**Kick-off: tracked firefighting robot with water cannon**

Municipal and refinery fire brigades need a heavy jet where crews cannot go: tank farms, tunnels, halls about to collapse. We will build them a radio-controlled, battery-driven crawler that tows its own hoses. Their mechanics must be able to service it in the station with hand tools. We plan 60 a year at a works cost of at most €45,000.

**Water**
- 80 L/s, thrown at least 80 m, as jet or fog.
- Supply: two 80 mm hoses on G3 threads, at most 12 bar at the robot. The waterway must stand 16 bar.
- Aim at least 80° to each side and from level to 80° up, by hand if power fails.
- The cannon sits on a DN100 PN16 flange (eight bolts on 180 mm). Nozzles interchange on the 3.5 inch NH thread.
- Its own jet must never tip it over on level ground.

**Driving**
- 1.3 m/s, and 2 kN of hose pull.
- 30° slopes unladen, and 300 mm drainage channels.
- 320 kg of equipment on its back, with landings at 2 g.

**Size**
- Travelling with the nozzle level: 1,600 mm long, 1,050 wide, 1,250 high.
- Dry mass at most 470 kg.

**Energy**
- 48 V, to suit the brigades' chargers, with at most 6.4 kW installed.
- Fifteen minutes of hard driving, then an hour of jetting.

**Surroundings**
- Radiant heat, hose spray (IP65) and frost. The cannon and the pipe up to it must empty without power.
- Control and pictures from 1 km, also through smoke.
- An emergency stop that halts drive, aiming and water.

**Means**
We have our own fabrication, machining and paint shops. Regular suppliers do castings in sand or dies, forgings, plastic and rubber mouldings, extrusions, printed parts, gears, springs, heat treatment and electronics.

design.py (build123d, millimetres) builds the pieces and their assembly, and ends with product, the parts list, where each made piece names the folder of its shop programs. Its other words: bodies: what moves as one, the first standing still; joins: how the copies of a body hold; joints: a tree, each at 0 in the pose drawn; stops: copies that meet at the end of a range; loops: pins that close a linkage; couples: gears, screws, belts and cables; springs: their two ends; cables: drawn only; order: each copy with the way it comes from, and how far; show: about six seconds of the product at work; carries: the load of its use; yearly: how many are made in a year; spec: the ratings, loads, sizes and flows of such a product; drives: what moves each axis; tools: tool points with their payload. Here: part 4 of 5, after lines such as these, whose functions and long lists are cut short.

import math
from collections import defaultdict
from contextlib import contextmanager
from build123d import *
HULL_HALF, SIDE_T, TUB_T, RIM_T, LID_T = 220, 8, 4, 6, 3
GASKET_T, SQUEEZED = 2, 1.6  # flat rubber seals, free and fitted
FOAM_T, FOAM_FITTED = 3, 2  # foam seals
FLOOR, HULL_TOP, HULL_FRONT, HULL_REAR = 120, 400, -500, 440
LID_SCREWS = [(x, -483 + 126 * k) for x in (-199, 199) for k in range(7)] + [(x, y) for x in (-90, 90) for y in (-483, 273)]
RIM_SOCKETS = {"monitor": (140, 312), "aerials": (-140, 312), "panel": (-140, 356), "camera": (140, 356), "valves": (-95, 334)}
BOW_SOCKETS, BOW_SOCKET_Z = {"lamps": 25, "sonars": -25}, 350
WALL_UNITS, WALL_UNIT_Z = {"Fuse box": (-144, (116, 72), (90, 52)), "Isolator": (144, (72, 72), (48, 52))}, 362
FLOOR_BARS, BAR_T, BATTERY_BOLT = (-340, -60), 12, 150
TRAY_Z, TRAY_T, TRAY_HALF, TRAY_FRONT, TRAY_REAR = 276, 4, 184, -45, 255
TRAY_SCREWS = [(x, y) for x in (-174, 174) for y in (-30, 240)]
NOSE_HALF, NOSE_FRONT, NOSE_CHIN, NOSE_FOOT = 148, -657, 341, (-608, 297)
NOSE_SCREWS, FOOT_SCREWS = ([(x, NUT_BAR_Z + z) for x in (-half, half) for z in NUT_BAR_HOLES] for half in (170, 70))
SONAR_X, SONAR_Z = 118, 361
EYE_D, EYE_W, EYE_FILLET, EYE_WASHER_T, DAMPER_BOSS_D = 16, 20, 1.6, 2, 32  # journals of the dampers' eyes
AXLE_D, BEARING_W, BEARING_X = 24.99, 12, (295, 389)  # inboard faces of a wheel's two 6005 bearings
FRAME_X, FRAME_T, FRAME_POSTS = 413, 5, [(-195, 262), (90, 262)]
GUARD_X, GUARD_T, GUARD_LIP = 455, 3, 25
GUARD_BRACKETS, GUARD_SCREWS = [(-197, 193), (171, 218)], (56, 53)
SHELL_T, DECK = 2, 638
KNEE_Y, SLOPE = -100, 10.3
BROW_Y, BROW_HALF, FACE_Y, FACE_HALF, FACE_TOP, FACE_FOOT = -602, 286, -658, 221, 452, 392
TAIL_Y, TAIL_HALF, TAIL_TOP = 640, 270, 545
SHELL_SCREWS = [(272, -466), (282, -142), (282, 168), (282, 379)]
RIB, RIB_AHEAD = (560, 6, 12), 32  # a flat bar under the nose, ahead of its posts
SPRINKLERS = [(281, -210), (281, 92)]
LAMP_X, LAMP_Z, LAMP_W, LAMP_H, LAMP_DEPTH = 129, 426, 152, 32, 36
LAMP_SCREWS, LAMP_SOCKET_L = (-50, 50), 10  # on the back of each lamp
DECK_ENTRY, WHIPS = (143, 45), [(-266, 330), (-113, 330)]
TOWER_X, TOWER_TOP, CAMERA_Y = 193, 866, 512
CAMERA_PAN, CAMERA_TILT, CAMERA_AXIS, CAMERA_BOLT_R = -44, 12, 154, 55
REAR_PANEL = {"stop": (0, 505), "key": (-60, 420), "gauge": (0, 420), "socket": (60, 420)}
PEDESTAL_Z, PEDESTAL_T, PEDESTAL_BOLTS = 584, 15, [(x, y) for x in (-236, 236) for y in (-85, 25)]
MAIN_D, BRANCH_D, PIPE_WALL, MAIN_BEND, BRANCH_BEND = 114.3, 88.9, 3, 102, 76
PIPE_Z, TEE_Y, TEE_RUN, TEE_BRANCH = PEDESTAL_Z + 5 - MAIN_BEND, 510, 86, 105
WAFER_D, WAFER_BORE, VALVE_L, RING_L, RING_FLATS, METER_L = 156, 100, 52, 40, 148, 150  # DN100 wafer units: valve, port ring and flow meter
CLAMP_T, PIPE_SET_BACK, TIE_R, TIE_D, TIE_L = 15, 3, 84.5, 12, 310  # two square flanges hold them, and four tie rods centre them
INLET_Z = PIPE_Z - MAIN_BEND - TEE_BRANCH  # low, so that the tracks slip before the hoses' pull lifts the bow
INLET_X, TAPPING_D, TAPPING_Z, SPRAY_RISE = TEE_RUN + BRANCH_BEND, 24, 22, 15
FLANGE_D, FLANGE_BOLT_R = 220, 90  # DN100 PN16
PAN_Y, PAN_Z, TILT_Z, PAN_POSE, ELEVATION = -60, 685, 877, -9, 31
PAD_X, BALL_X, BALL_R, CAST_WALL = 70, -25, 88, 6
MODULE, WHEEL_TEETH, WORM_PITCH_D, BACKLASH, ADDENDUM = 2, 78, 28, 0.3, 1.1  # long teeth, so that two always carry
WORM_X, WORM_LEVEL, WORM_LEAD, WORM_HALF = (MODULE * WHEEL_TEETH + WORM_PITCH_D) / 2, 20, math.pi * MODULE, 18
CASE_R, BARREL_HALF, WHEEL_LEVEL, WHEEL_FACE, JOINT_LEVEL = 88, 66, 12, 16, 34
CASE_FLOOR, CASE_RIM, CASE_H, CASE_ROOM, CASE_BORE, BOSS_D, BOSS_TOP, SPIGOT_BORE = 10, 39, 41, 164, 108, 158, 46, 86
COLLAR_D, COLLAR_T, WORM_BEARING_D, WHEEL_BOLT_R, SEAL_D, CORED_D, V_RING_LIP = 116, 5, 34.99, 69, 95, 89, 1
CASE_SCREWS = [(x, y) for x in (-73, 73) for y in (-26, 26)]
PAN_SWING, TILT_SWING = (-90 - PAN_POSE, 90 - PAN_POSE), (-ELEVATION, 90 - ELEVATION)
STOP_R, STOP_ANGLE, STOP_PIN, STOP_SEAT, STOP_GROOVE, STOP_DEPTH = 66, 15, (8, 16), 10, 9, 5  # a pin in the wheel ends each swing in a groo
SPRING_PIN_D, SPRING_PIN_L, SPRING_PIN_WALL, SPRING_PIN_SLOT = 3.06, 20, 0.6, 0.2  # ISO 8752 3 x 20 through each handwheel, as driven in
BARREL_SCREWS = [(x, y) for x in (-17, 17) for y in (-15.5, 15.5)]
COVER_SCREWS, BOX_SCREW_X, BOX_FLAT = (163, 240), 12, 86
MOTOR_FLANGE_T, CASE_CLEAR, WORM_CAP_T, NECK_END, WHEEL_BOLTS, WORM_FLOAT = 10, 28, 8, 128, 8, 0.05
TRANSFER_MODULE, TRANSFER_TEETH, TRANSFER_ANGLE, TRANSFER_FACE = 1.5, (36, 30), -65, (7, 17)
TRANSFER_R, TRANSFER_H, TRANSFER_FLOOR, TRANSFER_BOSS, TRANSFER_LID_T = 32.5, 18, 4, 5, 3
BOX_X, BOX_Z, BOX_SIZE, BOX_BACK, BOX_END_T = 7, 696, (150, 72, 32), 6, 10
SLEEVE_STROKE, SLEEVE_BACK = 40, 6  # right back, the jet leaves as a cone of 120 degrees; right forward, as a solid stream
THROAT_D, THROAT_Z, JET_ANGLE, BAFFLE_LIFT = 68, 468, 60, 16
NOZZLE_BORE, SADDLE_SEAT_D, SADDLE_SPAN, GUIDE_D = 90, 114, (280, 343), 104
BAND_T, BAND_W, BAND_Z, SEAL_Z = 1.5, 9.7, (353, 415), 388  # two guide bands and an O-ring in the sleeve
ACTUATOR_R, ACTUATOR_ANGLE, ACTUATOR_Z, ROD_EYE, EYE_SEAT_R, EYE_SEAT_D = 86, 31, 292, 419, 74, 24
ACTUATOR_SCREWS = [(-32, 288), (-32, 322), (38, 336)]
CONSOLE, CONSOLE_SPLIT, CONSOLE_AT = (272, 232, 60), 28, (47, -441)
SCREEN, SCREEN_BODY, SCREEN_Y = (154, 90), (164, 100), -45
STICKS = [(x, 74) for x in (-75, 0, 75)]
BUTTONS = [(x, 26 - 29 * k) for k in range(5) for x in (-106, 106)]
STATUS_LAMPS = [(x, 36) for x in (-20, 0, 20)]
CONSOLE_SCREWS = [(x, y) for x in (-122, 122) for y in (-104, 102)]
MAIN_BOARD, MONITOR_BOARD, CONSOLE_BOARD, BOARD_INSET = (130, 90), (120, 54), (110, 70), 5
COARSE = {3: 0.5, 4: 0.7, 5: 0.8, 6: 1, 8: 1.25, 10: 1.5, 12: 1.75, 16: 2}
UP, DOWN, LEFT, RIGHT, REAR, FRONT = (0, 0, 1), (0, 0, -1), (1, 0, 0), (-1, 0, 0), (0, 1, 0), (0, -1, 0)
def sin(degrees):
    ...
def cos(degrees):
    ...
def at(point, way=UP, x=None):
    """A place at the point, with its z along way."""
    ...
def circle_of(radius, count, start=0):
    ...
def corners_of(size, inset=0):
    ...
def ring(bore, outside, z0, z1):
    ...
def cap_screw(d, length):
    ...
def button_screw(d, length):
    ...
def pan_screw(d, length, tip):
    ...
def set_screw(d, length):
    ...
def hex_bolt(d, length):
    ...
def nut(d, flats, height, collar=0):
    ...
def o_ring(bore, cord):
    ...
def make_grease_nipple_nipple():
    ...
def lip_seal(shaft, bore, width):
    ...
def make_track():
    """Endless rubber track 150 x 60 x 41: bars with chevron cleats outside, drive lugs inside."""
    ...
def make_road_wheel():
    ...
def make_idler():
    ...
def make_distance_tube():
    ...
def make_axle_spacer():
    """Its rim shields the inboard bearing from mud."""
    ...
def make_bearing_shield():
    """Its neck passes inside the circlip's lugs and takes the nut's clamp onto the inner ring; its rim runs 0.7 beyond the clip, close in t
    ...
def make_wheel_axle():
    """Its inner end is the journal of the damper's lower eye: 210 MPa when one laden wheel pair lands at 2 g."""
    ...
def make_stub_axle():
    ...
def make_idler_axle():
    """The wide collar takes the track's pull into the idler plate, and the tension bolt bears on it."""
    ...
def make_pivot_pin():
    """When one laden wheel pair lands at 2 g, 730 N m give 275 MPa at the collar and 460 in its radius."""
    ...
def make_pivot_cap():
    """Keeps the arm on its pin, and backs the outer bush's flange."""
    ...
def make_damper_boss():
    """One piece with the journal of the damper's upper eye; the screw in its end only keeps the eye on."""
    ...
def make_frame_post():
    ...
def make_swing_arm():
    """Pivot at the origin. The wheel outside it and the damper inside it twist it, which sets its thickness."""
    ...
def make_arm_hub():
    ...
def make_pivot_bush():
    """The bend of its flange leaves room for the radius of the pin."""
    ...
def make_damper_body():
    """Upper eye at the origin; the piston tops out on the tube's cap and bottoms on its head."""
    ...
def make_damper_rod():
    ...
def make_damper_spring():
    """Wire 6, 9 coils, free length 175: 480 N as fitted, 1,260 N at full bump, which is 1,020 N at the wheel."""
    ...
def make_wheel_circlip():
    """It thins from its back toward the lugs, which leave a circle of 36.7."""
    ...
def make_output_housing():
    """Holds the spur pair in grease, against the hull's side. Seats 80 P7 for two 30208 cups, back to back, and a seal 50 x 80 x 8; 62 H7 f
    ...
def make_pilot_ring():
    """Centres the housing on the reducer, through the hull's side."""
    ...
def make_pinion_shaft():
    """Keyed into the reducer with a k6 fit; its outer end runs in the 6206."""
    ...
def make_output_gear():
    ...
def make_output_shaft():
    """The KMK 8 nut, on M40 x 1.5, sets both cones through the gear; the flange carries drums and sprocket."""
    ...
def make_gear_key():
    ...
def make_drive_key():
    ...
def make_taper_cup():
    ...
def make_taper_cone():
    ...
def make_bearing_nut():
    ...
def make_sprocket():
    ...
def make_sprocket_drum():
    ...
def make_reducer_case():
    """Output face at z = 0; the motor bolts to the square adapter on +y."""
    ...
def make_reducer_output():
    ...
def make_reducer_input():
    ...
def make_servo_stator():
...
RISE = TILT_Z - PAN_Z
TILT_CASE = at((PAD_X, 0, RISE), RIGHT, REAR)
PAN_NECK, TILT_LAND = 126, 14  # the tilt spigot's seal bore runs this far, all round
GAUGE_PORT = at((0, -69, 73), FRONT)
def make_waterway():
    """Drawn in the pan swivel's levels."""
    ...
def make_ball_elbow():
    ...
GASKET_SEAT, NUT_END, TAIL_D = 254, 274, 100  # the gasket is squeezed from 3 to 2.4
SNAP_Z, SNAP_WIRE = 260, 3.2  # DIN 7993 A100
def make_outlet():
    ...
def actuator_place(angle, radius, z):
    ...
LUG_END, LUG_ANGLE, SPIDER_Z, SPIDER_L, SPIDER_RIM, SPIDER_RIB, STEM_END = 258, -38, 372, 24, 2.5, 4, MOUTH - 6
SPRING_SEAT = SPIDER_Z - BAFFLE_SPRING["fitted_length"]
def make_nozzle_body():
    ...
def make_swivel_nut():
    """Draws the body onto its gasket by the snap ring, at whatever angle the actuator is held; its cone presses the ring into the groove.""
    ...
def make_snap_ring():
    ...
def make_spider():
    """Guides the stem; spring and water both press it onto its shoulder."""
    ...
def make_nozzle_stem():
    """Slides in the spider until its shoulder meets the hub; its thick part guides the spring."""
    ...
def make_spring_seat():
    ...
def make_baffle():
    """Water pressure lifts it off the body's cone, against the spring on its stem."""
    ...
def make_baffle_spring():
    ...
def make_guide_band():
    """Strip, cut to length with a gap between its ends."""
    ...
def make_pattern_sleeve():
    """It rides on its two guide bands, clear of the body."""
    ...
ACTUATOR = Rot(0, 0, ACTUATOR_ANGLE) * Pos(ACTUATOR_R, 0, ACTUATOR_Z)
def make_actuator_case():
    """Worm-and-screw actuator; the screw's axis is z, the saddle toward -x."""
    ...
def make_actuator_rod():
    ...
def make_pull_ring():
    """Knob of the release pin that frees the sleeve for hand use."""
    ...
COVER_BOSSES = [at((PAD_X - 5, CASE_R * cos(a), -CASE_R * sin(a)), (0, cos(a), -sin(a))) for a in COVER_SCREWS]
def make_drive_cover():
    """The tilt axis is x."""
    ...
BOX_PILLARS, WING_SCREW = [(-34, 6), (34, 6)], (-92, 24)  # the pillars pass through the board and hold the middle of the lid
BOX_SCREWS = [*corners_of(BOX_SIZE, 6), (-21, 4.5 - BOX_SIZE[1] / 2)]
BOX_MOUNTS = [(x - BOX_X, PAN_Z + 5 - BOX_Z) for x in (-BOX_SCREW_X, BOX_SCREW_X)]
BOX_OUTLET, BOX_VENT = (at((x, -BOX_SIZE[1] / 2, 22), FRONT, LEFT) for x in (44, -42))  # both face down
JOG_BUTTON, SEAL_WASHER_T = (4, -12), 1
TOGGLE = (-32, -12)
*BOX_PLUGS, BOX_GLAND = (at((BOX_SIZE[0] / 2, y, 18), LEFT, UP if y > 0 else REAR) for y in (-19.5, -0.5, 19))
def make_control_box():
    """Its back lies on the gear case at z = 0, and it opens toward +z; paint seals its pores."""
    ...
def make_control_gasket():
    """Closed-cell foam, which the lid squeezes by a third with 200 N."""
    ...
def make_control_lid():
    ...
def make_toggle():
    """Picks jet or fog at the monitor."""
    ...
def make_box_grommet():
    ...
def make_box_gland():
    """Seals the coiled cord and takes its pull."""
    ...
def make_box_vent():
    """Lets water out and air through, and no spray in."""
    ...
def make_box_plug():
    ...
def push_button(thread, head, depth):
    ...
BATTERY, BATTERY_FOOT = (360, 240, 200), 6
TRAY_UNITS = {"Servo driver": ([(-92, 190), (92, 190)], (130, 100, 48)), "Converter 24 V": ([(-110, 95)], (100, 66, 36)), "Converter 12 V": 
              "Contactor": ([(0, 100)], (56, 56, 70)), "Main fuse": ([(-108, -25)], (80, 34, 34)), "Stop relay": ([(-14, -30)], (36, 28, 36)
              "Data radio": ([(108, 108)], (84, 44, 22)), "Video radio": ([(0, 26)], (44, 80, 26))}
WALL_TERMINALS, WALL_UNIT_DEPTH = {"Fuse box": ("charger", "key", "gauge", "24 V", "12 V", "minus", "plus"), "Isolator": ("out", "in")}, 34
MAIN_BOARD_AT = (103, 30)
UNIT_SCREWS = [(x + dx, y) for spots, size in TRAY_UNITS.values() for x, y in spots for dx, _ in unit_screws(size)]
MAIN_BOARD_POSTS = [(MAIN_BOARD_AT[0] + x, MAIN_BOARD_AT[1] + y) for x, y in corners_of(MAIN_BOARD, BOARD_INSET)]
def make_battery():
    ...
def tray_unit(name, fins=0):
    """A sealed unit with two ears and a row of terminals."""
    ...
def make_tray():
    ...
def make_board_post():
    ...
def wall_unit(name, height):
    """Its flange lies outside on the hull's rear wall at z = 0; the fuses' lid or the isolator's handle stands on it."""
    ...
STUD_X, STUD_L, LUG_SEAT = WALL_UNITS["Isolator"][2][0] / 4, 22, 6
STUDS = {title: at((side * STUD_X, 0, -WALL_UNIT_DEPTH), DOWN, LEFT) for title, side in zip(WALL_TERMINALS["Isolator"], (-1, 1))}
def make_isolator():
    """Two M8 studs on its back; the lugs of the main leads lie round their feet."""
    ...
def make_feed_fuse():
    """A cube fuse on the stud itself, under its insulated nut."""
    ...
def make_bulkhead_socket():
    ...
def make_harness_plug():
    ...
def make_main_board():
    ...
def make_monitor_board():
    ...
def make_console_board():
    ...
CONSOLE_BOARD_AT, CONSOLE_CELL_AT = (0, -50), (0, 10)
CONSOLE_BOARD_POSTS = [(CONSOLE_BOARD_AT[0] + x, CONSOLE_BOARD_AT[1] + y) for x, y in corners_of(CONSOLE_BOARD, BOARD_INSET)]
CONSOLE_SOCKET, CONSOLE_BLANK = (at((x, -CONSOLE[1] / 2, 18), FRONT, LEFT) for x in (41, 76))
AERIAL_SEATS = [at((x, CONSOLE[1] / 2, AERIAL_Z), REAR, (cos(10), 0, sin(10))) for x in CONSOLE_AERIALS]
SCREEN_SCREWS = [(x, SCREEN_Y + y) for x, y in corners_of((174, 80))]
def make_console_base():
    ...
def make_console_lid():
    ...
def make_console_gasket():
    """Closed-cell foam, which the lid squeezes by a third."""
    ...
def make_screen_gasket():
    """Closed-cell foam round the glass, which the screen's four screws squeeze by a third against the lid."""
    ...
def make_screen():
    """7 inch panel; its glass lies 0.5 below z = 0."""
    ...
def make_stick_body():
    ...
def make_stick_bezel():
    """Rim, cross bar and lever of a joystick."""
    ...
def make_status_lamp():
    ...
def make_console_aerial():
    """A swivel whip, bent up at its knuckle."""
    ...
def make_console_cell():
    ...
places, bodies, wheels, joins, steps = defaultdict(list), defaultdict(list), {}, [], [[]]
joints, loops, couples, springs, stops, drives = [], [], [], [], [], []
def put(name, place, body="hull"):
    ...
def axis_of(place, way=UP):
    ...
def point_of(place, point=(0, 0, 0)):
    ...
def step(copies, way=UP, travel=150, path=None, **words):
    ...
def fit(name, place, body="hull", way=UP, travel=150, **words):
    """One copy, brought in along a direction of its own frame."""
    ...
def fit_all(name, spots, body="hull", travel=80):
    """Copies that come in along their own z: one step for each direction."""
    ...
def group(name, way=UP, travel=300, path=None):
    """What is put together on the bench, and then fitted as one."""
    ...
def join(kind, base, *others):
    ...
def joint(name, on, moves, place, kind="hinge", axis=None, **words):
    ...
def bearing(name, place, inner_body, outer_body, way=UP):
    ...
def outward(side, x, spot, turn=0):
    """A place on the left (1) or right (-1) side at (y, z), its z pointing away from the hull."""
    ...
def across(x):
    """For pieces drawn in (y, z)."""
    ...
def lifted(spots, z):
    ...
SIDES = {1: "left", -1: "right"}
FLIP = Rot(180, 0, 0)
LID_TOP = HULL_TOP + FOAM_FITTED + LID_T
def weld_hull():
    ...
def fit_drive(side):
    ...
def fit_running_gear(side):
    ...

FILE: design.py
def fit_electrics():
    middle = sum(FLOOR_BARS) / 2
    fit("Battery", Pos(0, middle, FLOOR + TUB_T + BAR_T), travel=500)
    fit_all("Cap screw M8x16", lifted([(x, y) for x in (-BATTERY_BOLT, BATTERY_BOLT) for y in FLOOR_BARS], FLOOR + TUB_T + BAR_T + BATTERY_FOOT), travel=480)
    top = TRAY_Z + TRAY_T
    with group("tray", travel=400):
        fit("Tray", Pos(0, 0, TRAY_Z))
        for name, (spots, _) in TRAY_UNITS.items():
            fit_all(name, lifted(spots, top))
        fit_all("Cap screw M4x8", lifted(UNIT_SCREWS, top + 3))
        fit_all("Board post", lifted(MAIN_BOARD_POSTS, top))
        fit("Main board", Pos(*MAIN_BOARD_AT, top + 10))
        fit_all("Pan screw M3x6", lifted(MAIN_BOARD_POSTS, top + 11.6))
    fit_all("Cap screw M6x12", lifted(TRAY_SCREWS, top), travel=400)
    fit("Lid gasket", Pos(0, 0, HULL_TOP), travel=300)


SOCKET_SEATS = {**{name: Pos(x, y, HULL_TOP) for name, (x, y) in RIM_SOCKETS.items()}, **{name: at((x, HULL_FRONT, BOW_SOCKET_Z), FRONT, LEFT) for name, x in BOW_SOCKETS.items()}}
WALL_SEATS = {name: at((x, HULL_REAR, WALL_UNIT_Z), REAR, LEFT) for name, (x, *_) in WALL_UNITS.items()}
FEED_FUSE = WALL_SEATS["Isolator"] * STUDS["out"] * Pos(0, 0, LUG_SEAT)


def fit_bulkheads():
    for name, place in SOCKET_SEATS.items():
        fit("Bulkhead socket", place)
        fit("Gland nut", place * Pos(0, 0, -(RIM_T if name in RIM_SOCKETS else TUB_T)) * FLIP, path=[axis_of(place, (0, 0, -20)), (0, -place.position.Y, 0), (0, 0, 400)])
        fit("Harness plug", place)


def fit_wall_units():
    way_in = [(0, WALL_UNIT_DEPTH + 32, 0), (0, 0, 500)]
    fit("Fuse box", WALL_SEATS["Fuse box"], path=way_in)
    with group("isolator", path=way_in):
        fit("Isolator", WALL_SEATS["Isolator"])
        fit("Feed fuse", FEED_FUSE)
    for name, place in WALL_SEATS.items():
        fit_all("Cap screw M4x8", [place * Pos(x, y, 4) for x, y in corners_of(WALL_UNITS[name][1], 6)])


def close_hull():
    fit("Hull lid", Pos(0, 0, HULL_TOP + FOAM_FITTED), path=[(0, 0, 3), (0, -1000, 0)])
    screws = [put("Cap screw M6x12", place) for place in lifted(LID_SCREWS, LID_TOP)]
    behind_valve = [screw for screw, (x, y) in zip(screws, LID_SCREWS) if abs(x) < 100 < y]
    step([screw for screw in screws if screw not in behind_valve], path=[(0, 0, 20), (0, -1000, 0)])
    step(behind_valve, travel=800)


PIPES = [at((0, MAIN_START, PIPE_Z), REAR, DOWN), at((0, TEE_Y - MAIN_BEND, PIPE_Z), FRONT, (cos(SPRAY_RISE), 0, sin(SPRAY_RISE)))]
DRAIN_TAPPING, SPRAY_TAPPING = (pipe * at((MAIN_D / 2, 0, TAPPING_Z), LEFT, UP) for pipe in PIPES)
SENSOR_TAPPING = PIPES[0] * at((0, -MAIN_D / 2, TAPPING_Z), FRONT, UP)  # behind the main valve, where the nozzle's pressure stands, and the monitor's loss on top of it
STACK = at((0, MAIN_START + MAIN_L + PIPE_SET_BACK, PIPE_Z), REAR, LEFT)  # the front flange's face
MAIN_VALVE = at((STACK * Pos(0, 0, VALVE_L / 2)).position, RIGHT, UP)
PORT_RING = STACK * Pos(0, 0, VALVE_L)
METER = PORT_RING * Pos(0, 0, RING_L + SQUEEZED) * Rot(0, 0, -90)
SENSOR_PORT, RELIEF_PORT = SENSOR_TAPPING * Pos(0, 0, 34), PORT_RING * RING_PORTS[0]
TEE = Pos(0, TEE_Y, INLET_Z)


def fit_pipework():
    """Two weldments, each passivated before the bought units go between them."""
    with group("pipework"):
        riser = step([put("Riser elbow", at((0, MAIN_START, PIPE_Z), FRONT, UP))], FRONT)[0]
        join("weld", riser, fit("Pedestal", Pos(0, 0, PEDESTAL_Z)))
        first = fit("Front pipe", PIPES[0])
        join("weld", first, riser, fit("Drain socket", DRAIN_TAPPING), fit("Tapping boss", SENSOR_TAPPING), fit("Pipe flange", STACK * Pos(0, 0, -CLAMP_T)))
        fit("Drip valve", DRAIN_TAPPING * DRIP_PORT, travel=60)
        valve = step([put("Main valve body", MAIN_VALVE), put("Main valve disc", MAIN_VALVE, "valve disc")], REAR)
        fit("Port ring", PORT_RING)
        fit("Wafer gasket", METER * Pos(0, 0, -SQUEEZED))
        fit("Flow meter", METER)
        fit("Wafer gasket", METER * Pos(0, 0, METER_L))
        with group("inlet pipe", REAR):
            second = fit("Main pipe", PIPES[1])
            drop = fit("Riser elbow", at((0, TEE_Y - MAIN_BEND, PIPE_Z), REAR, DOWN))
            tee = fit("Pipe tee", TEE, way=DOWN)
            join("weld", second, drop, fit("Tapping boss", SPRAY_TAPPING), fit("Pipe flange", STACK * Pos(0, 0, STACK_L), way=DOWN))
            join("weld", tee, drop, fit("Pipe foot", across(0), way=RIGHT, travel=20))
            for side in SIDES:
                bend = fit("Inlet elbow", TEE * at((side * TEE_RUN, 0, 0), (side, 0, 0), REAR))
                join("weld", bend, tee, fit("Inlet socket", TEE * at((side * INLET_X, BRANCH_BEND, 0), REAR)))
        for x, y in TIES:  # the upper rods pass over the rear elbow, the lower ones under the riser
            fit("Tie rod", STACK * Pos(x, y, STACK_L / 2), way=UP if y < 0 else DOWN, travel=TIE_L + 20)
        for place in (STACK * Pos(0, 0, STACK_L + CLAMP_T), STACK * Pos(0, 0, -CLAMP_T) * FLIP):
            for nut_place in (place * Pos(spot) for spot in TIES):
                fit("Tie nut", nut_place, path=[axis_of(place, (0, 0, 22)), (3 * nut_place.position.X, 180 * axis_of(place)[1], 0)])
    fit_all("Pivot washer", lifted(PEDESTAL_BOLTS, PEDESTAL_Z + PEDESTAL_T))
    fit_all("Cap screw M10x30", lifted(PEDESTAL_BOLTS, PEDESTAL_Z + PEDESTAL_T + 2.5))
    fit_all("Cap screw M6x16", [at((x, HULL_REAR + 5, z), REAR) for x, z in FOOT_SCREWS], travel=300)
    joint("main valve", "hull", "valve disc", MAIN_VALVE, range=[0, 90])
    drives.append({"joint": "main valve", "by": valve, "rated": 50, "peak": 60, "speed": 30})


def fit_valves():
    for name, port in (("Spray valve", SPRAY_TAPPING * Pos(0, 0, 34)), ("Pressure sensor", SENSOR_PORT), ("Relief valve", RELIEF_PORT), ("Drain cock", TEE * DRAIN_PORT)):
        fit("Sealing washer G1/2", port, travel=40)
        fit(name, port * Pos(0, 0, SQUEEZED), travel=40)
    ports = [TEE * at((x, BRANCH_BEND + 50, 0), REAR, LEFT) for x in (-INLET_X, INLET_X)]
    fit_all("Sealing washer G3", ports)
    fit_all("Hose inlet", [port * Pos(0, 0, SQUEEZED) for port in ports])


def fit_nose():
    with group("nose box", FRONT):
        box = fit("Nose box", across(0))
        join("weld", box, fit("Nose cheek left", Location(), way=LEFT), fit("Nose cheek right", Location(), way=RIGHT))
        seats = [at((x, NOSE_FRONT, SONAR_Z), FRONT) for x in (-SONAR_X, SONAR_X)]
        fit_all("Sonar", seats)
        for seat in seats:
            fit("Sonar nut", seat * Pos(0, 0, -3) * FLIP, path=[(0, 40, 0), (0, 0, 100)])
    fit_all("Cap screw M6x16", [at((x, HULL_FRONT - 3, z), FRONT) for x, z in NOSE_SCREWS], travel=200)


PAN_CASE = Pos(0, PAN_Y, PAN_Z)
TURRET = PAN_CASE * Rot(0, 0, PAN_POSE)
TILT = TURRET * TILT_CASE
BALL = TILT * Rot(0, 0, ELEVATION)
NOZZLE = TURRET * at((BALL_X, 0, RISE), (0, -cos(ELEVATION), sin(ELEVATION)), LEFT)
CONTROL_BOX = at((BOX_X, PAN_Y - BOX_FLAT, BOX_Z), FRONT, LEFT)


def fit_swivel(name, case, fixed, moving, swing, half_turn=0):
    """Gear case, spigot, wheel with its stop pin, bearing and seals."""
    housing = fit("Gear case", case, fixed)
    spigot = fit("Swivel spigot", case, fixed, DOWN)
    fit("Grease nipple", case * CASE_NIPPLE, fixed)
    with group(f"{name} wheel", axis_of(case)):
        wheel = fit("Worm wheel", case * Rot(0, 0, half_turn), moving)
        pin = fit("Stop pin", case * Rot(0, 0, half_turn + STOP_ANGLE) * Pos(STOP_R, 0, WHEEL_LEVEL + STOP_SEAT - STOP_PIN[1]), moving, DOWN)
        join("press", wheel, pin)
    inner, outer = bearing("Swivel bearing", case * Pos(0, 0, 23), fixed, moving)
    join("press", spigot, housing, inner)
    fit("Lock ring", case * Pos(0, 0, 36), fixed)
    for level in SEAL_LEVELS:
        fit("Swivel seal", case * Pos(0, 0, level), fixed, UP if level > 0 else DOWN)
    joint(name, fixed, moving, case, range=list(swing))
    stops.extend({"joint": name, "at": end, "between": [pin, housing]} for end in swing)
    return wheel


def fit_pan_motor(end, fixed, worm_body):
    fit("Motor flange", end, fixed)
    fit_all("Button screw M4x16", [end * Pos(x, y, TRANSFER_FLOOR) for x, y in BARREL_SCREWS], fixed)
    motor = step([put(piece, end * Pos(0, 0, MOTOR_FLANGE_T), body) for piece, body in (("Gearmotor case", fixed), ("Gearmotor output", worm_body))], axis_of(end))
    fit_all("Button screw M4x16", [end * Pos(spot) * FLIP for spot in GEARMOTOR_SCREWS], fixed, 30)
    # 4 N m at 120 rpm, 4.5 at its driver's current limit; worm 78 : 1 at 0.28, which locks itself
    # The jet lies 25 off the axis: with the seals, full flow at 45 degrees asks 60 N m, and 3,500 N of recoil there 73
    drives.append({"joint": "pan", "by": motor, "rated": 87, "peak": 98, "speed": 9})


def fit_tilt_motor(end, fixed, worm_body):
    face = end * TILT_MOTOR
    fit("Transfer case", end, fixed)
    fit_all("Button screw M4x16", [end * Pos(x, y, TRANSFER_FLOOR) for x, y in BARREL_SCREWS], fixed)
    motor = step([put("Tilt motor case", face, fixed), put("Tilt motor shaft", face, "tilt motor")], axis_of(face, DOWN), 200)
    fit_all("Button screw M4x16", [face * Pos(x, y, TRANSFER_BOSS + TRANSFER_FLOOR) for x, y in TILT_MOTOR_HOLES], fixed)
    gear, pinion = fit("Transfer gear", end, worm_body), fit("Transfer pinion", face * Pos(0, 0, TRANSFER_BOSS), "tilt motor")
    fit("Transfer lid", end * Pos(0, 0, TRANSFER_H), fixed)
    fit_all("Cap screw M4x8", [end * place * Pos(0, 0, TRANSFER_H + TRANSFER_LID_T) for place in TRANSFER_SCREWS], fixed)
    joint("tilt motor", fixed, "tilt motor", face)
    couples.append({"follows": "tilt motor", "drive": worm_body, "ratio": -TRANSFER_TEETH[0] / TRANSFER_TEETH[1], "between": [pinion, gear]})
    # 2.7 N m at 110 rpm and 2.8 A, 3.8 at the bridge's 4 A; spur pair 1.2 : 1 at 0.96, and the same worm. Barrel, water and seals ask 52 N m
    drives.append({"joint": "tilt", "by": motor, "rated": 68, "peak": 95, "speed": 7})


def fit_worm(name, case, fixed, wheel, pin, fit_motor):
    worm_body, axis = f"{name} worm", case * WORM
    shaft = fit(f"{name.title()} worm", axis, worm_body, travel=260, lead=WORM_LEAD, at=point_of(axis))
    for end in BARREL_ENDS:
        inner, outer = bearing("Worm bearing", case * end * Pos(0, 0, -11 - WORM_FLOAT), worm_body, fixed)
        joins.extend([[shaft, inner, "press"], [f"Gear case-{len(places['Gear case'])}", outer, "press"]])
    joint(worm_body, fixed, worm_body, axis)
    couples.append({"follows": worm_body, "drive": name, "ratio": -WHEEL_TEETH, "between": [shaft, wheel]})
    motor_end, cap_end = (case * end for end in BARREL_ENDS)
    fit_motor(motor_end, fixed, worm_body)
    join("press", fit("Worm cap", cap_end, fixed), fit("Worm seal" if pin < 0 else "End cover", cap_end * Pos(0, 0, WORM_CAP_T - 7), fixed))
    fit_all("Cap screw M4x16", [cap_end * Pos(x, y, WORM_CAP_T) for x, y in BARREL_SCREWS], fixed)
    knob = axis * Pos(0, 0, pin) * Rot(0, 180 * (pin < 0), 0)
    fit("Handwheel", knob, worm_body)
    join("press", shaft, fit("Handwheel pin", knob * at((0, -SPRING_PIN_L / 2, 0), REAR), worm_body, travel=70))


def fit_nozzle():
    with group("nozzle", axis_of(NOZZLE)):
        body = fit("Nozzle body", NOZZLE, "barrel")
        fit("Swivel nut", NOZZLE, "barrel", DOWN)
        fit("Snap ring", NOZZLE * Pos(0, 0, SNAP_Z), "barrel", DOWN)
        spider = fit("Spider", NOZZLE * Pos(0, 0, SPIDER_Z), "barrel", DOWN, 200)
        join("press", body, spider)
        spring = fit("Baffle spring", NOZZLE * Pos(0, 0, SPRING_SEAT), "barrel", DOWN, 200)
        with group("stem", axis_of(NOZZLE, DOWN)):
            stem = fit("Nozzle stem", NOZZLE, "baffle")
            fit("Spring seat", NOZZLE * Pos(0, 0, SPRING_SEAT), "baffle", DOWN)
            fit("Lock nut M12", NOZZLE * Pos(0, 0, SPRING_SEAT - 6) * FLIP, "baffle")
        baffle = fit("Baffle", NOZZLE, "baffle")
        fit("Cap screw M8x30", NOZZLE * Pos(0, 0, STEM_END + 16), "baffle")
        fit("Nozzle gasket", NOZZLE * Pos(0, 0, GASKET_SEAT - 3), "barrel", DOWN)
        with group("sleeve", axis_of(NOZZLE), 200):
            sleeve = fit("Pattern sleeve", NOZZLE, "sleeve")
            fit("Sleeve seal", NOZZLE * Pos(0, 0, SEAL_Z), "sleeve", DOWN)
            for z, way in zip(BAND_Z, (DOWN, UP)):
                fit("Guide band", NOZZLE * Pos(0, 0, z), "sleeve", way)
        actuator = NOZZLE * ACTUATOR
        case, rod, _ = step([put("Actuator case", actuator, "barrel"), put("Actuator rod", actuator, "sleeve"),
                             put("Actuator knob", actuator * at((0, 0, 104), (cos(20), sin(20), 0)), "sleeve")], axis_of(actuator, LEFT))
        fit_all("Cap screw M5x10", [NOZZLE * actuator_place(angle, SADDLE_SEAT_D / 2 + 4.5, z) for angle, z in ACTUATOR_SCREWS], "barrel")
        fit("Cap screw M8x25", NOZZLE * actuator_place(0, ACTUATOR_R + 4, ROD_EYE), "sleeve")
    joint("pattern", "barrel", "sleeve", NOZZLE * Pos(0, 0, SEAL_Z), "slide", range=[-SLEEVE_BACK, SLEEVE_STROKE - SLEEVE_BACK])
    joint("baffle", "barrel", "baffle", NOZZLE * Pos(0, 0, SPIDER_Z), "slide", range=[0, BAFFLE_LIFT], holds_by="load")
    stops.extend([{"joint": "pattern", "at": -SLEEVE_BACK, "between": [sleeve, body]}, {"joint": "pattern", "at": SLEEVE_STROKE - SLEEVE_BACK, "between": [rod, case]},
                  {"joint": "baffle", "at": 0, "between": [baffle, body]}, {"joint": "baffle", "at": BAFFLE_LIFT, "between": [stem, spider]}])
    springs.append({"copy": spring, "from": ["baffle", point_of(NOZZLE, (0, 0, SPRING_SEAT))], "to": ["barrel", point_of(NOZZLE, (0, 0, SPIDER_Z))]})
    # The sheet of water pushes the sleeve back with 580 N; with the bands' friction (0.15, pushed 86 off the axis) and the O-ring's that makes 1,080
    drives.append({"joint": "pattern", "by": [case, rod], "rated": 1500, "peak": 1700, "speed": 6})

def fit_monitor():
    wheel_screws = lambda case, body: fit_all("Cap screw M5x25", [case * at((x, y, WHEEL_LEVEL + 5.5), DOWN) for x, y in circle_of(WHEEL_BOLT_R, WHEEL_BOLTS)], body)
    base = Pos(0, PAN_Y, PAN_Z - BASE_H)
    fit("Flange gasket", base * Pos(0, 0, -SQUEEZED))
    with group("monitor", travel=400):
        wheel = fit_swivel("pan", PAN_CASE, "hull", "turret", PAN_SWING)
        with group("waterway"):
            waterway = fit("Waterway", TURRET, "turret")
            join("glue", waterway, fit("Seal liner", TURRET, "turret", DOWN))
            join("press", waterway, fit("V-ring", PAN_CASE * Pos(0, 0, CASE_RIM), "turret", DOWN))
            fit("Port plug", TURRET * GAUGE_PORT, "turret")
        wheel_screws(PAN_CASE, "turret")
        fit_worm("pan", PAN_CASE, "hull", wheel, PAN_WORM_ENDS[1] - 17, fit_pan_motor)
        fit("Monitor base", base, way=DOWN)
        fit_all("Cap screw M8x20", [PAN_CASE * at((x, y, -12), DOWN) for x, y in CASE_SCREWS], travel=120)
        with group("tilt swivel", path=[axis_of(TILT, (0, 0, TILT_LAND)), (0, 0, 400)]):
            wheel = fit_swivel("tilt", TILT, "turret", "barrel", TILT_SWING, 180)
            with group("ball", axis_of(TILT)):
                ball = fit("Ball elbow", BALL, "barrel")
                join("weld", ball, fit("Outlet", NOZZLE, "barrel"))
                join("glue", ball, fit("Seal liner", BALL, "barrel", DOWN))
                join("press", ball, fit("V-ring", TILT * Pos(0, 0, CASE_RIM), "barrel", DOWN))
            wheel_screws(TILT, "barrel")
            fit_worm("tilt", TILT, "turret", wheel, TILT_WORM_ENDS[0] + 17, fit_tilt_motor)
        fit_all("Cap screw M8x20", [TILT * at((x, y, -12), DOWN) for x, y in CASE_SCREWS], "turret")
        cover = TURRET * Pos(0, 0, RISE)
        fit("Drive cover", cover, "turret", LEFT)
        fit_all("Button screw M5x10", [cover * boss * Pos(0, 0, 4.5) for boss in COVER_BOSSES], "turret")
        fit_nozzle()
    for x, y in circle_of(FLANGE_BOLT_R, 8):
        fit("Flange bolt", base * Pos(x, y, 18), path=[(0, 0, 38), (3 * x, 0, 0) if min(x, y) > 1 else (2 * x, 2 * y, 0)])  # one comes in beside the handwheel
    with group("control box", FRONT):
        fit("Control box", CONTROL_BOX)
        fit("Box grommet", CONTROL_BOX * BOX_OUTLET)
        fit("Box gland", CONTROL_BOX * BOX_GLAND)
        fit("Box gland nut", CONTROL_BOX * BOX_GLAND * Pos(0, 0, -BOX_END_T) * FLIP, path=[(-3.3, 0, 0), (0, -60, 0)])
        fit("Box vent", CONTROL_BOX * BOX_VENT)
        fit("Panel nut M12", CONTROL_BOX * BOX_VENT * Pos(0, 0, -3) * FLIP, path=[(0, 0, 8), (0, -60, 0)])
    fit_all("Bonded seal M5", [CONTROL_BOX * Pos(x, y, BOX_BACK - SEAL_WASHER_T) for x, y in BOX_MOUNTS])
    fit_all("Button screw M5x12", [CONTROL_BOX * Pos(x, y, BOX_BACK) for x, y in BOX_MOUNTS])
    fit("Monitor board", CONTROL_BOX * Pos(0, 0, 10))
    fit_all("Tapping screw", [CONTROL_BOX * Pos(x, y, 11.6) for x, y in corners_of(MONITOR_BOARD, BOARD_INSET)])
    fit_all("Box plug", [CONTROL_BOX * place for place in BOX_PLUGS])
    fit("Control gasket", CONTROL_BOX * Pos(0, 0, BOX_SIZE[2]))
    lid = CONTROL_BOX * Pos(0, 0, BOX_SIZE[2] + FOAM_FITTED)
    with group("control lid", FRONT):
        fit("Control lid", lid)
        for name, spot in (("Jog button", JOG_BUTTON), ("Pattern toggle", TOGGLE)):
            fit(name, lid * Pos(*spot, 3))
            fit("Panel nut M12", lid * Pos(*spot, 0) * FLIP)
    fit_all("Bonded seal M3", [lid * Pos(x, y, 3) for x, y in BOX_PILLARS])  # these two screws lie inside the gasket
    fit_all("Long tapping screw", [lid * place for place in lifted(BOX_SCREWS, 3) + lifted(BOX_PILLARS, 3 + SEAL_WASHER_T)])
    fit("Tapping screw", CONTROL_BOX * Pos(*WING_SCREW, BOX_SIZE[2] - 4))


CAMERA = Pos(TOWER_X, CAMERA_Y, TOWER_TOP + 3)
CAMERA_YOKE = CAMERA * Rot(0, 0, CAMERA_PAN)
CAMERA_HEAD = CAMERA_YOKE * Pos(0, 0, CAMERA_AXIS) * Rot(-CAMERA_TILT, 0, 0)


def fit_sprinklers(spots):
    fit_all("Sealing washer G1/2", [place * Pos(0, 0, SHELL_T) for place in paired(spots)])
    fit_all("Sprinkler", [place * Pos(0, 0, SHELL_T + SQUEEZED) for place in paired(spots)])
    fit_all("Sprinkler nut", [place * FLIP for place in paired(spots)], travel=300)


def fit_shell():
    here, lamps = Location(), [at((x, FACE_Y + LAMP_DEPTH - 4, LAMP_Z), FRONT, LEFT) for x in (-LAMP_X, LAMP_X)]
    with group("front shell", FRONT, 900):
        deck = fit("Front deck", here)
        join("weld", deck, fit("Hump", here))
        join("weld", deck, fit("Deck rib", deck_place(0, SHELL_SCREWS[0][1] - RIB_AHEAD), way=DOWN, travel=400))
        flanks = []
        for side, name in SIDES.items():
            flanks.append(fit(f"Front side {name}", here, way=(side, 0, 0)))
            waist = fit(f"Waist {name}", here, way=(side, 0, 0))
            joins.extend([[deck, flanks[-1], "weld"], [deck, waist, "weld"], [flanks[-1], waist, "weld"]])
        join("weld", fit("Lamp bar", at((0, FACE_Y + LAMP_DEPTH - 1, LAMP_Z), FRONT, LEFT), way=FRONT), *flanks)
        for lamp in lamps:
            join("glue", *step([put("Lamp housing", lamp), put("Lamp reflector", lamp)], FRONT))  # potted by the lamp's maker
        fit_all("Cap screw M6x12", [lamp * at((x, 0, -3), DOWN) for lamp in lamps for x in LAMP_SCREWS], travel=800)
        fit_sprinklers(SPRINKLERS[:1])
    with group("rear shell", path=[(0, 12, 0), (0, 0, 14), (0, 900, 0)]):
        rear = fit("Rear deck", here)
        join("weld", rear, *(fit("Deck beam", deck_place(0, y), way=DOWN, travel=400) for _, y in SHELL_SCREWS[2:]))
        tail, tower = fit("Tail", here, way=REAR), Pos(TOWER_X, 0, 0)
        front, back = fit("Tower front", tower), fit("Tower back", tower, way=REAR)
        joins.extend([[rear, tail, "weld"], [rear, front, "weld"], [tail, back, "weld"], [front, back, "weld"]])
        join("weld", fit("Tower cap", tower * Pos(0, 0, TOWER_TOP)), front, back)
        base, yoke, head, *_ = step([put("Camera base", CAMERA), put("Camera yoke", CAMERA_YOKE, "camera yoke"), put("Camera head", CAMERA_HEAD, "camera head"),
                                     put("Camera lamp glass", CAMERA_HEAD * CAMERA_WINDOWS[0], "camera head"), put("Camera lens", CAMERA_HEAD * CAMERA_WINDOWS[1], "camera head"),
                                     put("Camera aerial", CAMERA * CAMERA_AERIAL)])
        fit_all("Cap screw M6x12", [CAMERA * at((x, y, -3), DOWN) for x, y in circle_of(CAMERA_BOLT_R, 4, 45)], travel=600)
        fit_sprinklers(SPRINKLERS[1:])
        fit("Deck grommet", deck_place(*DECK_ENTRY))
        fit_all("Whip", [deck_place(*spot) * Pos(0, 0, SHELL_T) for spot in WHIPS])
        fit_all("Panel nut M12", [deck_place(*spot) * FLIP for spot in WHIPS], travel=320)
        for name, spot in zip(("Stop button", "Key switch", "Charge gauge", "Charging socket"), REAR_PANEL.values()):
            fit(name, at((spot[0], TAIL_Y + SHELL_T, spot[1]), REAR))
        fit_all("Panel nut M22", [at((x, TAIL_Y, z), FRONT) for x, z in REAR_PANEL.values()], travel=720)
    for name, spots in (("Button screw M6x10", SHELL_SCREWS[:2]), ("Button screw M6x50", SHELL_SCREWS[2:])):
        fit_all(name, [place * Pos(0, 0, SHELL_T) for place in paired(spots)])
    joint("camera pan", "hull", "camera yoke", CAMERA)
    joint("camera tilt", "camera yoke", "camera head", CAMERA_HEAD, axis=axis_of(CAMERA_HEAD, RIGHT), range=[-15 - CAMERA_TILT, 90 - CAMERA_TILT])
    drives.extend([{"joint": "camera pan", "by": [base, yoke], "rated": 1.5, "peak": 2, "speed": 60}, {"joint": "camera tilt", "by": [yoke, head], "rated": 1, "peak": 1.5, "speed": 40}])
    return deck


def fit_guard(side):
    name, out = SIDES[side], (side, 0, 0)
    with group(f"{name} track frame", out):
        frame = fit(f"Track frame {name}", Location())
        join("weld", frame, *step([put("Guard bracket", at((side * GUARD_X, y, z), UP, (0, -side, 0))) for y, z in GUARD_BRACKETS], out))
    fit_all("Cap screw M10x20", [outward(side, FRAME_X + FRAME_T, spot) for spot in FRAME_POSTS])
    fit(f"Guard {name}", Location(), way=out)
    fit_all("Button screw M6x10", [outward(side, GUARD_X + GUARD_T, spot) for spot in GUARD_BOLTS])


def fit_console(deck):
    """It is a unit of its own, and only lies on the nose."""
    console = deck_place(CONSOLE_AT[0], KNEE_Y + CONSOLE_AT[1] * cos(SLOPE)) * Pos(0, 0, SHELL_T)
    top = lambda spots, dz=0: [console * Pos(x, y, CONSOLE[2] + dz) for x, y in spots]
    with group("console", axis_of(console), 100):
        base = fit("Console base", console)
        fit("Console board", console * Pos(*CONSOLE_BOARD_AT, 11))
        fit_all("Tapping screw", [console * Pos(x, y, 12.6) for x, y in CONSOLE_BOARD_POSTS])
        join("glue", base, fit("Console cell", console * Pos(*CONSOLE_CELL_AT, 3)))  # held by double-sided foam tape
        fit("Console socket", console * CONSOLE_SOCKET)
        fit("Panel nut M12", console * CONSOLE_SOCKET * Pos(0, 0, -3) * FLIP, path=[axis_of(console, (0, 12, 0)), axis_of(console, (0, 0, 60))])
        fit("Console gasket", console * Pos(0, 0, CONSOLE_SPLIT))
        with group("console lid", axis_of(console)):
            lid = fit("Console lid", console)
            fit("Screen gasket", top([(0, SCREEN_Y)], -3 - FOAM_T)[0], way=DOWN)
            fit("Screen", top([(0, SCREEN_Y)])[0], way=DOWN)
            fit_all("Tapping screw", [place * FLIP for place in top(SCREEN_SCREWS, -11.5)])
            for place in top(STICKS):
                step([put("Joystick body", place), put("Joystick lever", place)], axis_of(place))
            fit_all("Joystick nut", [place * FLIP for place in top(STICKS, -3)])
            fit_all("Red button", top(BUTTONS[:2]))
            fit_all("Metal button", top(BUTTONS[2:]))
            fit_all("Panel nut M16", [place * FLIP for place in top(BUTTONS, -3)])
            join("glue", lid, *fit_all("Status lamp", top(STATUS_LAMPS)))
            fit_all("Console aerial", [console * seat for seat in AERIAL_SEATS])
            for seat in AERIAL_SEATS:
                fit("Aerial nut", console * seat * Pos(0, 0, -3) * FLIP, path=[axis_of(console, (0, -9, 0)), axis_of(console, (0, 0, -60))])
        fit_all("Tapping screw", [console * at((x, y, CONSOLE_SPLIT - 3), DOWN) for x, y in CONSOLE_SCREWS])
    join("rests", base, deck)
    return console


weld_hull()
fit_bulkheads()
for hand in SIDES:
    fit_drive(hand)
for hand in SIDES:
    fit_running_gear(hand)
fit_electrics()
fit_nose()
fit_pipework()
fit_wall_units()
fit_monitor()
fit_valves()
close_hull()
FRONT_DECK = fit_shell()
for hand in SIDES:
    fit_guard(hand)
CONSOLE_PLACE = fit_console(FRONT_DECK)


def copies(name, piece):
    return [place * piece for place in places[name]]


if __name__ == "__main__":
    assembly = Compound(children=[
        *copies("Hull tub", make_hull_tub()),  # Hull tub
        *copies("Floor bar", make_floor_bar()),  # Floor bar
        *copies("Nut bar", make_nut_bar()),  # Nut bar
        *copies("Hull side", make_hull_side()),  # Hull side
        *copies("Tray lug", make_tray_lug()),  # Tray lug
        *copies("Tension lug", make_tension_lug()),  # Tension lug
        *copies("Idler plate", make_idler_plate()),  # Idler plate
        *copies("Tow lug", make_tow_lug()),  # Tow lug
        *copies("Damper boss", make_damper_boss()),  # Damper boss
        *copies("Pedestal cleat", make_pedestal_cleat()),  # Pedestal cleat
        *copies("Front post", make_front_post()),  # Front post
        *copies("Shell post", make_shell_post()),  # Shell post
        *copies("Bow brace", make_bow_brace()),  # Bow brace
        *copies("Hull rim", make_hull_rim()),  # Hull rim
        *copies("Bulkhead socket", make_bulkhead_socket()),  # Bulkhead socket
        *copies("Harness plug", make_harness_plug()),  # Harness plug
        *copies("Gland nut", nut(25, 32, 6)),  # Gland nut
        *copies("Reducer case", make_reducer_case()),  # Reducer case
        *copies("Reducer output", make_reducer_output()),  # Reducer output
        *copies("Reducer input", make_reducer_input()),  # Reducer input
        *copies("Servo stator", make_servo_stator()),  # Servo stator
        *copies("Servo rotor", make_servo_rotor()),  # Servo rotor
        *copies("Set screw", set_screw(6, 8)),  # Set screw
        *copies("Cap screw M8x25", cap_screw(8, 25)),  # Cap screw M8x25
        *copies("Pilot ring", make_pilot_ring()),  # Pilot ring
        *copies("Output housing", make_output_housing()),  # Output housing
        *copies("Taper bearing cup", make_taper_cup()),  # Taper bearing cup
        *copies("Taper bearing cone", make_taper_cone()),  # Taper bearing cone
        *copies("Shaft seal", lip_seal(50, 80, 8)),  # Shaft seal
        *copies("Output shaft", make_output_shaft()),  # Output shaft
        *copies("Gear key", make_gear_key()),  # Gear key
        *copies("Output gear", make_output_gear()),  # Output gear
        *copies("Bearing nut", make_bearing_nut()),  # Bearing nut
        *copies("Pinion shaft", make_pinion_shaft()),  # Pinion shaft
        *copies("Pinion bearing inner ring", ring(30, 40.3, 0, 16)),  # Pinion bearing inner ring
        *copies("Pinion bearing outer ring", ring(40.9, 62, 0, 16)),  # Pinion bearing outer ring
        *copies("Drive key", make_drive_key()),  # Drive key
        *copies("Grease nipple", make_grease_nipple_nipple()),  # Grease nipple
        *copies("Cap screw M8x70", cap_screw(8, 70)),  # Cap screw M8x70
        *copies("Cap screw M8x60", cap_screw(8, 60)),  # Cap screw M8x60
        *copies("Pivot pin", make_pivot_pin()),  # Pivot pin
        *copies("Lock nut M16", nut(16, 24, 14.8, 4.8)),  # Lock nut M16
        *copies("Arm hub", make_arm_hub()),  # Arm hub
        *copies("Swing arm", make_swing_arm()),  # Swing arm
        *copies("Pivot bush", make_pivot_bush()),  # Pivot bush
        *copies("Wheel axle", make_wheel_axle()),  # Wheel axle
        *copies("Axle spacer", make_axle_spacer()),  # Axle spacer
        *copies("Road wheel", make_road_wheel()),  # Road wheel
        *copies("Wheel bearing inner ring", ring(25, 32, 0, BEARING_W)),  # Wheel bearing inner ring
        *copies("Wheel bearing outer ring", ring(32.6, 47, 0, BEARING_W)),  # Wheel bearing outer ring
        *copies("Distance tube", make_distance_tube()),  # Distance tube
        *copies("Wheel circlip", make_wheel_circlip()),  # Wheel circlip
        *copies("Bearing shield", make_bearing_shield()),  # Bearing shield
        *copies("Damper body", make_damper_body()),  # Damper body
        *copies("Damper rod", make_damper_rod()),  # Damper rod
        *copies("Damper spring", make_damper_spring()),  # Damper spring
        *copies("Eye washer", ring(8.4, 24, 0, EYE_WASHER_T)),  # Eye washer
        *copies("Pivot cap", make_pivot_cap()),  # Pivot cap
        *copies("Pivot washer", ring(10.5, 30, 0, 2.5)),  # Pivot washer
        *copies("Cap screw M10x20", cap_screw(10, 20)),  # Cap screw M10x20
        *copies("Stub axle", make_stub_axle()),  # Stub axle
        *copies("Tension bolt", hex_bolt(12, 80)),  # Tension bolt
        *copies("Jam nut", nut(12, 18, 10.8)),  # Jam nut
        *copies("Idler axle", make_idler_axle()),  # Idler axle
        *copies("Idler", make_idler()),  # Idler
        *copies("Frame post", make_frame_post()),  # Frame post
        *copies("Sprocket drum", make_sprocket_drum()),  # Sprocket drum
        *copies("Sprocket", make_sprocket()),  # Sprocket
        *copies("Cap screw M10x50", cap_screw(10, 50)),  # Cap screw M10x50
        *copies("Track", make_track()),  # Track
        *copies("Battery", make_battery()),  # Battery
        *copies("Cap screw M8x16", cap_screw(8, 16)),  # Cap screw M8x16
        *copies("Tray", make_tray()),  # Tray
        *copies("Servo driver", tray_unit("Servo driver", 8)),  # Servo driver
        *copies("Converter 24 V", tray_unit("Converter 24 V", 5)),  # Converter 24 V
        *copies("Converter 12 V", tray_unit("Converter 12 V", 3)),  # Converter 12 V
        *copies("Contactor", tray_unit("Contactor", 0)),  # Contactor
        *copies("Main fuse", tray_unit("Main fuse")),  # Main fuse
        *copies("Stop relay", tray_unit("Stop relay")),  # Stop relay
        *copies("Rail fuses", tray_unit("Rail fuses")),  # Rail fuses
        *copies("Fuse box", wall_unit("Fuse box", 26)),  # Fuse box
        *copies("Isolator", make_isolator()),  # Isolator
        *copies("Feed fuse", make_feed_fuse()),  # Feed fuse
        *copies("Data radio", tray_unit("Data radio", 2)),  # Data radio
        *copies("Video radio", tray_unit("Video radio", 6)),  # Video radio
        *copies("Cap screw M4x8", cap_screw(4, 8)),  # Cap screw M4x8
        *copies("Board post", make_board_post()),  # Board post
        *copies("Main board", make_main_board()),  # Main board
        *copies("Pan screw M3x6", pan_screw(3, 6, 0.35)),  # Pan screw M3x6
        *copies("Cap screw M6x12", cap_screw(6, 12)),  # Cap screw M6x12
        *copies("Lid gasket", make_lid_gasket()),  # Lid gasket
        *copies("Nose box", make_nose_box()),  # Nose box
        *copies("Nose cheek left", make_nose_cheek_left()),  # Nose cheek left
        *copies("Nose cheek right", make_nose_cheek_right()),  # Nose cheek right
        *copies("Sonar", make_sonar()),  # Sonar
        *copies("Sonar nut", nut(18, 22, 4)),  # Sonar nut
        *copies("Cap screw M6x16", cap_screw(6, 16)),  # Cap screw M6x16
        *copies("Front pipe", make_front_pipe()),  # Front pipe
        *copies("Main pipe", make_main_pipe()),  # Main pipe
        *copies("Pipe flange", make_pipe_flange()),  # Pipe flange
        *copies("Drain socket", make_drain_socket()),  # Drain socket
        *copies("Drip valve", make_drip_valve()),  # Drip valve
        *copies("Main valve body", make_main_valve_body()),  # Main valve body
        *copies("Main valve disc", make_main_valve_disc()),  # Main valve disc
        *copies("Port ring", make_port_ring()),  # Port ring
        *copies("Wafer gasket", make_wafer_gasket()),  # Wafer gasket
        *copies("Flow meter", make_flow_meter()),  # Flow meter
        *copies("Tie rod", disc(TIE_D, -TIE_L / 2, TIE_L / 2)),  # Tie rod
        *copies("Tie nut", nut(TIE_D, 18, 10.8)),  # Tie nut
        *copies("Riser elbow", elbow(MAIN_D, MAIN_BEND)),  # Riser elbow
        *copies("Pipe tee", make_pipe_tee()),  # Pipe tee
        *copies("Tapping boss", make_tapping_boss()),  # Tapping boss
        *copies("Pedestal", make_pedestal()),  # Pedestal
        *copies("Pipe foot", make_pipe_foot()),  # Pipe foot
        *copies("Inlet elbow", elbow(BRANCH_D, BRANCH_BEND)),  # Inlet elbow
        *copies("Inlet socket", make_inlet_socket()),  # Inlet socket
        *copies("Cap screw M10x30", cap_screw(10, 30)),  # Cap screw M10x30
        *copies("Flange gasket", make_flange_gasket()),  # Flange gasket
        *copies("Gear case", make_gear_case()),  # Gear case
        *copies("Swivel spigot", make_swivel_spigot()),  # Swivel spigot
        *copies("Worm wheel", make_worm_wheel()),  # Worm wheel
        *copies("Stop pin", make_stop_pin()),  # Stop pin
        *copies("Swivel bearing inner ring", ring(100, 112.3, 0, 13)),  # Swivel bearing inner ring
        *copies("Swivel bearing outer ring", ring(112.5, 125, 0, 13)),  # Swivel bearing outer ring
        *copies("Lock ring", make_lock_ring()),  # Lock ring
        *copies("Seal liner", make_seal_liner()),  # Seal liner
        *copies("Swivel seal", o_ring(90, 3)),  # Swivel seal
        *copies("Waterway", make_waterway()),  # Waterway
        *copies("V-ring", make_v_ring()),  # V-ring
        *copies("Port plug", cap_screw(8, 10)),  # Port plug
        *copies("Cap screw M5x25", cap_screw(5, 25)),  # Cap screw M5x25
        *copies("Pan worm", make_pan_worm()),  # Pan worm
        *copies("Worm bearing inner ring", ring(15, 21.4, 0, 11)),  # Worm bearing inner ring
        *copies("Worm bearing outer ring", ring(22, 35, 0, 11)),  # Worm bearing outer ring
        *copies("Gearmotor case", make_gearmotor_case()),  # Gearmotor case
        *copies("Gearmotor output", make_gearmotor_output()),  # Gearmotor output
        *copies("Button screw M4x16", button_screw(4, 16)),  # Button screw M4x16
        *copies("Worm cap", make_worm_cap()),  # Worm cap
        *copies("Worm seal", lip_seal(12, 24, 7)),  # Worm seal
        *copies("End cover", make_end_cover()),  # End cover
        *copies("Motor flange", make_motor_flange()),  # Motor flange
        *copies("Cap screw M4x16", cap_screw(4, 16)),  # Cap screw M4x16
        *copies("Handwheel", make_handwheel()),  # Handwheel
        *copies("Handwheel pin", make_handwheel_pin()),  # Handwheel pin
        *copies("Monitor base", make_monitor_base()),  # Monitor base
        *copies("Cap screw M8x20", cap_screw(8, 20)),  # Cap screw M8x20
        *copies("Ball elbow", make_ball_elbow()),  # Ball elbow
        *copies("Outlet", make_outlet()),  # Outlet
        *copies("Tilt worm", make_tilt_worm()),  # Tilt worm
        *copies("Tilt motor case", make_tilt_motor_case()),  # Tilt motor case
        *copies("Tilt motor shaft", make_tilt_motor_shaft()),  # Tilt motor shaft
        *copies("Transfer case", make_transfer_case()),  # Transfer case
        *copies("Transfer lid", make_transfer_lid()),  # Transfer lid
        *copies("Transfer gear", make_transfer_gear()),  # Transfer gear
        *copies("Transfer pinion", make_transfer_pinion()),  # Transfer pinion
        *copies("Drive cover", make_drive_cover()),  # Drive cover
        *copies("Button screw M5x10", button_screw(5, 10)),  # Button screw M5x10
        *copies("Nozzle body", make_nozzle_body()),  # Nozzle body
        *copies("Swivel nut", make_swivel_nut()),  # Swivel nut
        *copies("Snap ring", make_snap_ring()),  # Snap ring
        *copies("Spider", make_spider()),  # Spider
        *copies("Baffle spring", make_baffle_spring()),  # Baffle spring
        *copies("Nozzle stem", make_nozzle_stem()),  # Nozzle stem
        *copies("Spring seat", make_spring_seat()),  # Spring seat
        *copies("Lock nut M12", nut(12, 18, 10.8, 3.6)),  # Lock nut M12
        *copies("Baffle", make_baffle()),  # Baffle
        *copies("Cap screw M8x30", cap_screw(8, 30)),  # Cap screw M8x30
        *copies("Nozzle gasket", ring(NOZZLE_BORE, 106, 0, 3)),  # Nozzle gasket
        *copies("Sleeve seal", o_ring(GUIDE_D - 1, 3)),  # Sleeve seal
        *copies("Guide band", make_guide_band()),  # Guide band
        *copies("Pattern sleeve", make_pattern_sleeve()),  # Pattern sleeve
        *copies("Actuator case", make_actuator_case()),  # Actuator case
        *copies("Actuator rod", make_actuator_rod()),  # Actuator rod
        *copies("Actuator knob", make_pull_ring()),  # Actuator knob
        *copies("Cap screw M5x10", cap_screw(5, 10)),  # Cap screw M5x10
        *copies("Flange bolt", hex_bolt(16, 35)),  # Flange bolt
        *copies("Control box", make_control_box()),  # Control box
        *copies("Box grommet", make_box_grommet()),  # Box grommet
        *copies("Box gland", make_box_gland()),  # Box gland
        *copies("Box gland nut", nut(16, 19, 3)),  # Box gland nut
        *copies("Box vent", make_box_vent()),  # Box vent
        *copies("Bonded seal M5", ring(5.2, 10, 0, SEAL_WASHER_T)),  # Bonded seal M5
        *copies("Bonded seal M3", ring(3.1, 7, 0, SEAL_WASHER_T)),  # Bonded seal M3
        *copies("Button screw M5x12", button_screw(5, 12)),  # Button screw M5x12
        *copies("Monitor board", make_monitor_board()),  # Monitor board
        *copies("Tapping screw", pan_screw(2.9, 9.5, 1.1)),  # Tapping screw
        *copies("Box plug", make_box_plug()),  # Box plug
        *copies("Control gasket", make_control_gasket()),  # Control gasket
        *copies("Control lid", make_control_lid()),  # Control lid
        *copies("Jog button", push_button(12, 20, 9)),  # Jog button
        *copies("Pattern toggle", make_toggle()),  # Pattern toggle
        *copies("Panel nut M12", nut(12, 14, 3)),  # Panel nut M12
        *copies("Long tapping screw", pan_screw(2.9, 13, 1.1)),  # Long tapping screw
        *copies("Sealing washer G1/2", ring(21, 37, 0, 2)),  # Sealing washer G1/2
        *copies("Spray valve", make_spray_valve()),  # Spray valve
        *copies("Pressure sensor", make_pressure_sensor()),  # Pressure sensor
        *copies("Relief valve", make_relief_valve()),  # Relief valve
        *copies("Drain cock", make_drain_cock()),  # Drain cock

        *copies("Hull lid", make_hull_lid()),  # Hull lid
        *copies("Front deck", make_front_deck()),  # Front deck
        *copies("Hump", make_hump()),  # Hump
        *copies("Deck rib", make_deck_rib()),  # Deck rib
        *copies("Front side left", make_front_side_left()),  # Front side left
        *copies("Waist left", make_waist_left()),  # Waist left
        *copies("Front side right", make_front_side_right()),  # Front side right
        *copies("Waist right", make_waist_right()),  # Waist right
        *copies("Lamp bar", make_lamp_bar()),  # Lamp bar
        *copies("Lamp housing", make_lamp_housing()),  # Lamp housing
        *copies("Lamp reflector", make_lamp_reflector()),  # Lamp reflector
        *copies("Sprinkler", make_sprinkler()),  # Sprinkler
        *copies("Sprinkler nut", nut(20.96, 27, 6)),  # Sprinkler nut
        *copies("Rear deck", make_rear_deck()),  # Rear deck
        *copies("Deck beam", make_deck_beam()),  # Deck beam
        *copies("Tail", make_tail()),  # Tail
        *copies("Tower front", make_tower_front()),  # Tower front
        *copies("Tower back", make_tower_back()),  # Tower back
        *copies("Tower cap", make_tower_cap()),  # Tower cap
        *copies("Camera base", make_camera_base()),  # Camera base
        *copies("Camera yoke", make_camera_yoke()),  # Camera yoke
        *copies("Camera head", make_camera_head()),  # Camera head
        *copies("Camera lamp glass", disc(50, 62, 64)),  # Camera lamp glass
        *copies("Camera lens", disc(32, 57, 59)),  # Camera lens
        *copies("Camera aerial", make_camera_aerial()),  # Camera aerial
        *copies("Deck grommet", make_deck_grommet()),  # Deck grommet
        *copies("Whip", make_whip()),  # Whip
        *copies("Stop button", panel_device(40, 30, 42, 20)),  # Stop button
        *copies("Key switch", panel_device(26, 18, 42)),  # Key switch
        *copies("Charge gauge", panel_device(34, 14, 30)),  # Charge gauge
        *copies("Charging socket", panel_device(32, 24, 30)),  # Charging socket
        *copies("Panel nut M22", nut(22, 27, 5)),  # Panel nut M22
        *copies("Button screw M6x10", button_screw(6, 10)),  # Button screw M6x10
        *copies("Button screw M6x50", button_screw(6, 50)),  # Button screw M6x50
        *copies("Sealing washer G3", ring(88, 104, 0, 2)),  # Sealing washer G3
        *copies("Hose inlet", make_hose_inlet()),  # Hose inlet
        *copies("Track frame left", make_track_frame_left()),  # Track frame left
        *copies("Guard bracket", make_guard_bracket()),  # Guard bracket
        *copies("Guard left", make_guard_left()),  # Guard left
        *copies("Track frame right", make_track_frame_right()),  # Track frame right
        *copies("Guard right", make_guard_right()),  # Guard right
        *copies("Console base", make_console_base()),  # Console base
        *copies("Console gasket", make_console_gasket()),  # Console gasket
        *copies("Screen gasket", make_screen_gasket()),  # Screen gasket
        *copies("Console board", make_console_board()),  # Console board
        *copies("Console cell", make_console_cell()),  # Console cell
        *copies("Console socket", push_button(12, 16, 12)),  # Console socket
        *copies("Console lid", make_console_lid()),  # Console lid
        *copies("Screen", make_screen()),  # Screen
        *copies("Joystick body", make_stick_body()),  # Joystick body
        *copies("Joystick lever", make_stick_bezel()),  # Joystick lever
        *copies("Joystick nut", nut(46, 52, 5)),  # Joystick nut
        *copies("Red button", push_button(16, 19, 22)),  # Red button
        *copies("Metal button", push_button(16, 19, 22)),  # Metal button
        *copies("Panel nut M16", nut(16, 19, 3)),  # Panel nut M16
        *copies("Status lamp", make_status_lamp()),  # Status lamp
        *copies("Console aerial", make_console_aerial()),  # Console aerial
        *copies("Aerial nut", nut(8, 11, 2.5)),  # Aerial nut
    ])

STEEL, STRONG, SHEET, STAINLESS, ALUMINIUM = "mild steel S235", "structural steel S355", "steel DC01", "stainless steel 304", "aluminium 6061-T6"
RED, MONITOR_RED, BLACK, ANODISED, ZINC, PLASTIC = "#ee3322 paint", "#c8201c paint", "#1b1c1e paint", "#2c2c2e aluminium", "zinc steel", "#26272a plastic"


def thread(male, d, pitch, z0, z1):
    return {"male": male, "d": d, "pitch": pitch, "from": (0, 0, z0), "to": (0, 0, z1)}


def tap(d, place, depth):
    return pipe_thread(d, COARSE[d], place, depth)


def pipe_thread(d, pitch, place, depth):
    return {"male": False, "d": d, "pitch": pitch, "from": point_of(place), "to": point_of(place, (0, 0, -depth))}


def made(folder, material, finish, *threads):
    return {"folder": folder, "material": material, "finish": finish, **({"threads": list(threads)} if threads else {})}


def bought(name, finish, grams, *threads, **words):
    return {"bought": name, "finish": finish, "grams": grams, **({"threads": list(threads)} if threads else {}), **words}


# ---- Cables

def cable(d, *points, finish="black rubber"):
    """Through the points, smoothly; a point is on the hull unless it begins with a body's name."""
    named = [p if isinstance(p[0], str) else ("hull", p) for p in points]
    spots = [Vector(p) for _, p in named]
    legs = [(b - a).normalized() for a, b in zip(spots, spots[1:])]
    ways = [(a + b).normalized() for a, b in zip(legs[:1] + legs, legs + legs[-1:])]
    return {"d": d, "finish": finish, "through": [[body, tuple(spot), tuple(way)] for (body, _), spot, way in zip(named, spots, ways)]}
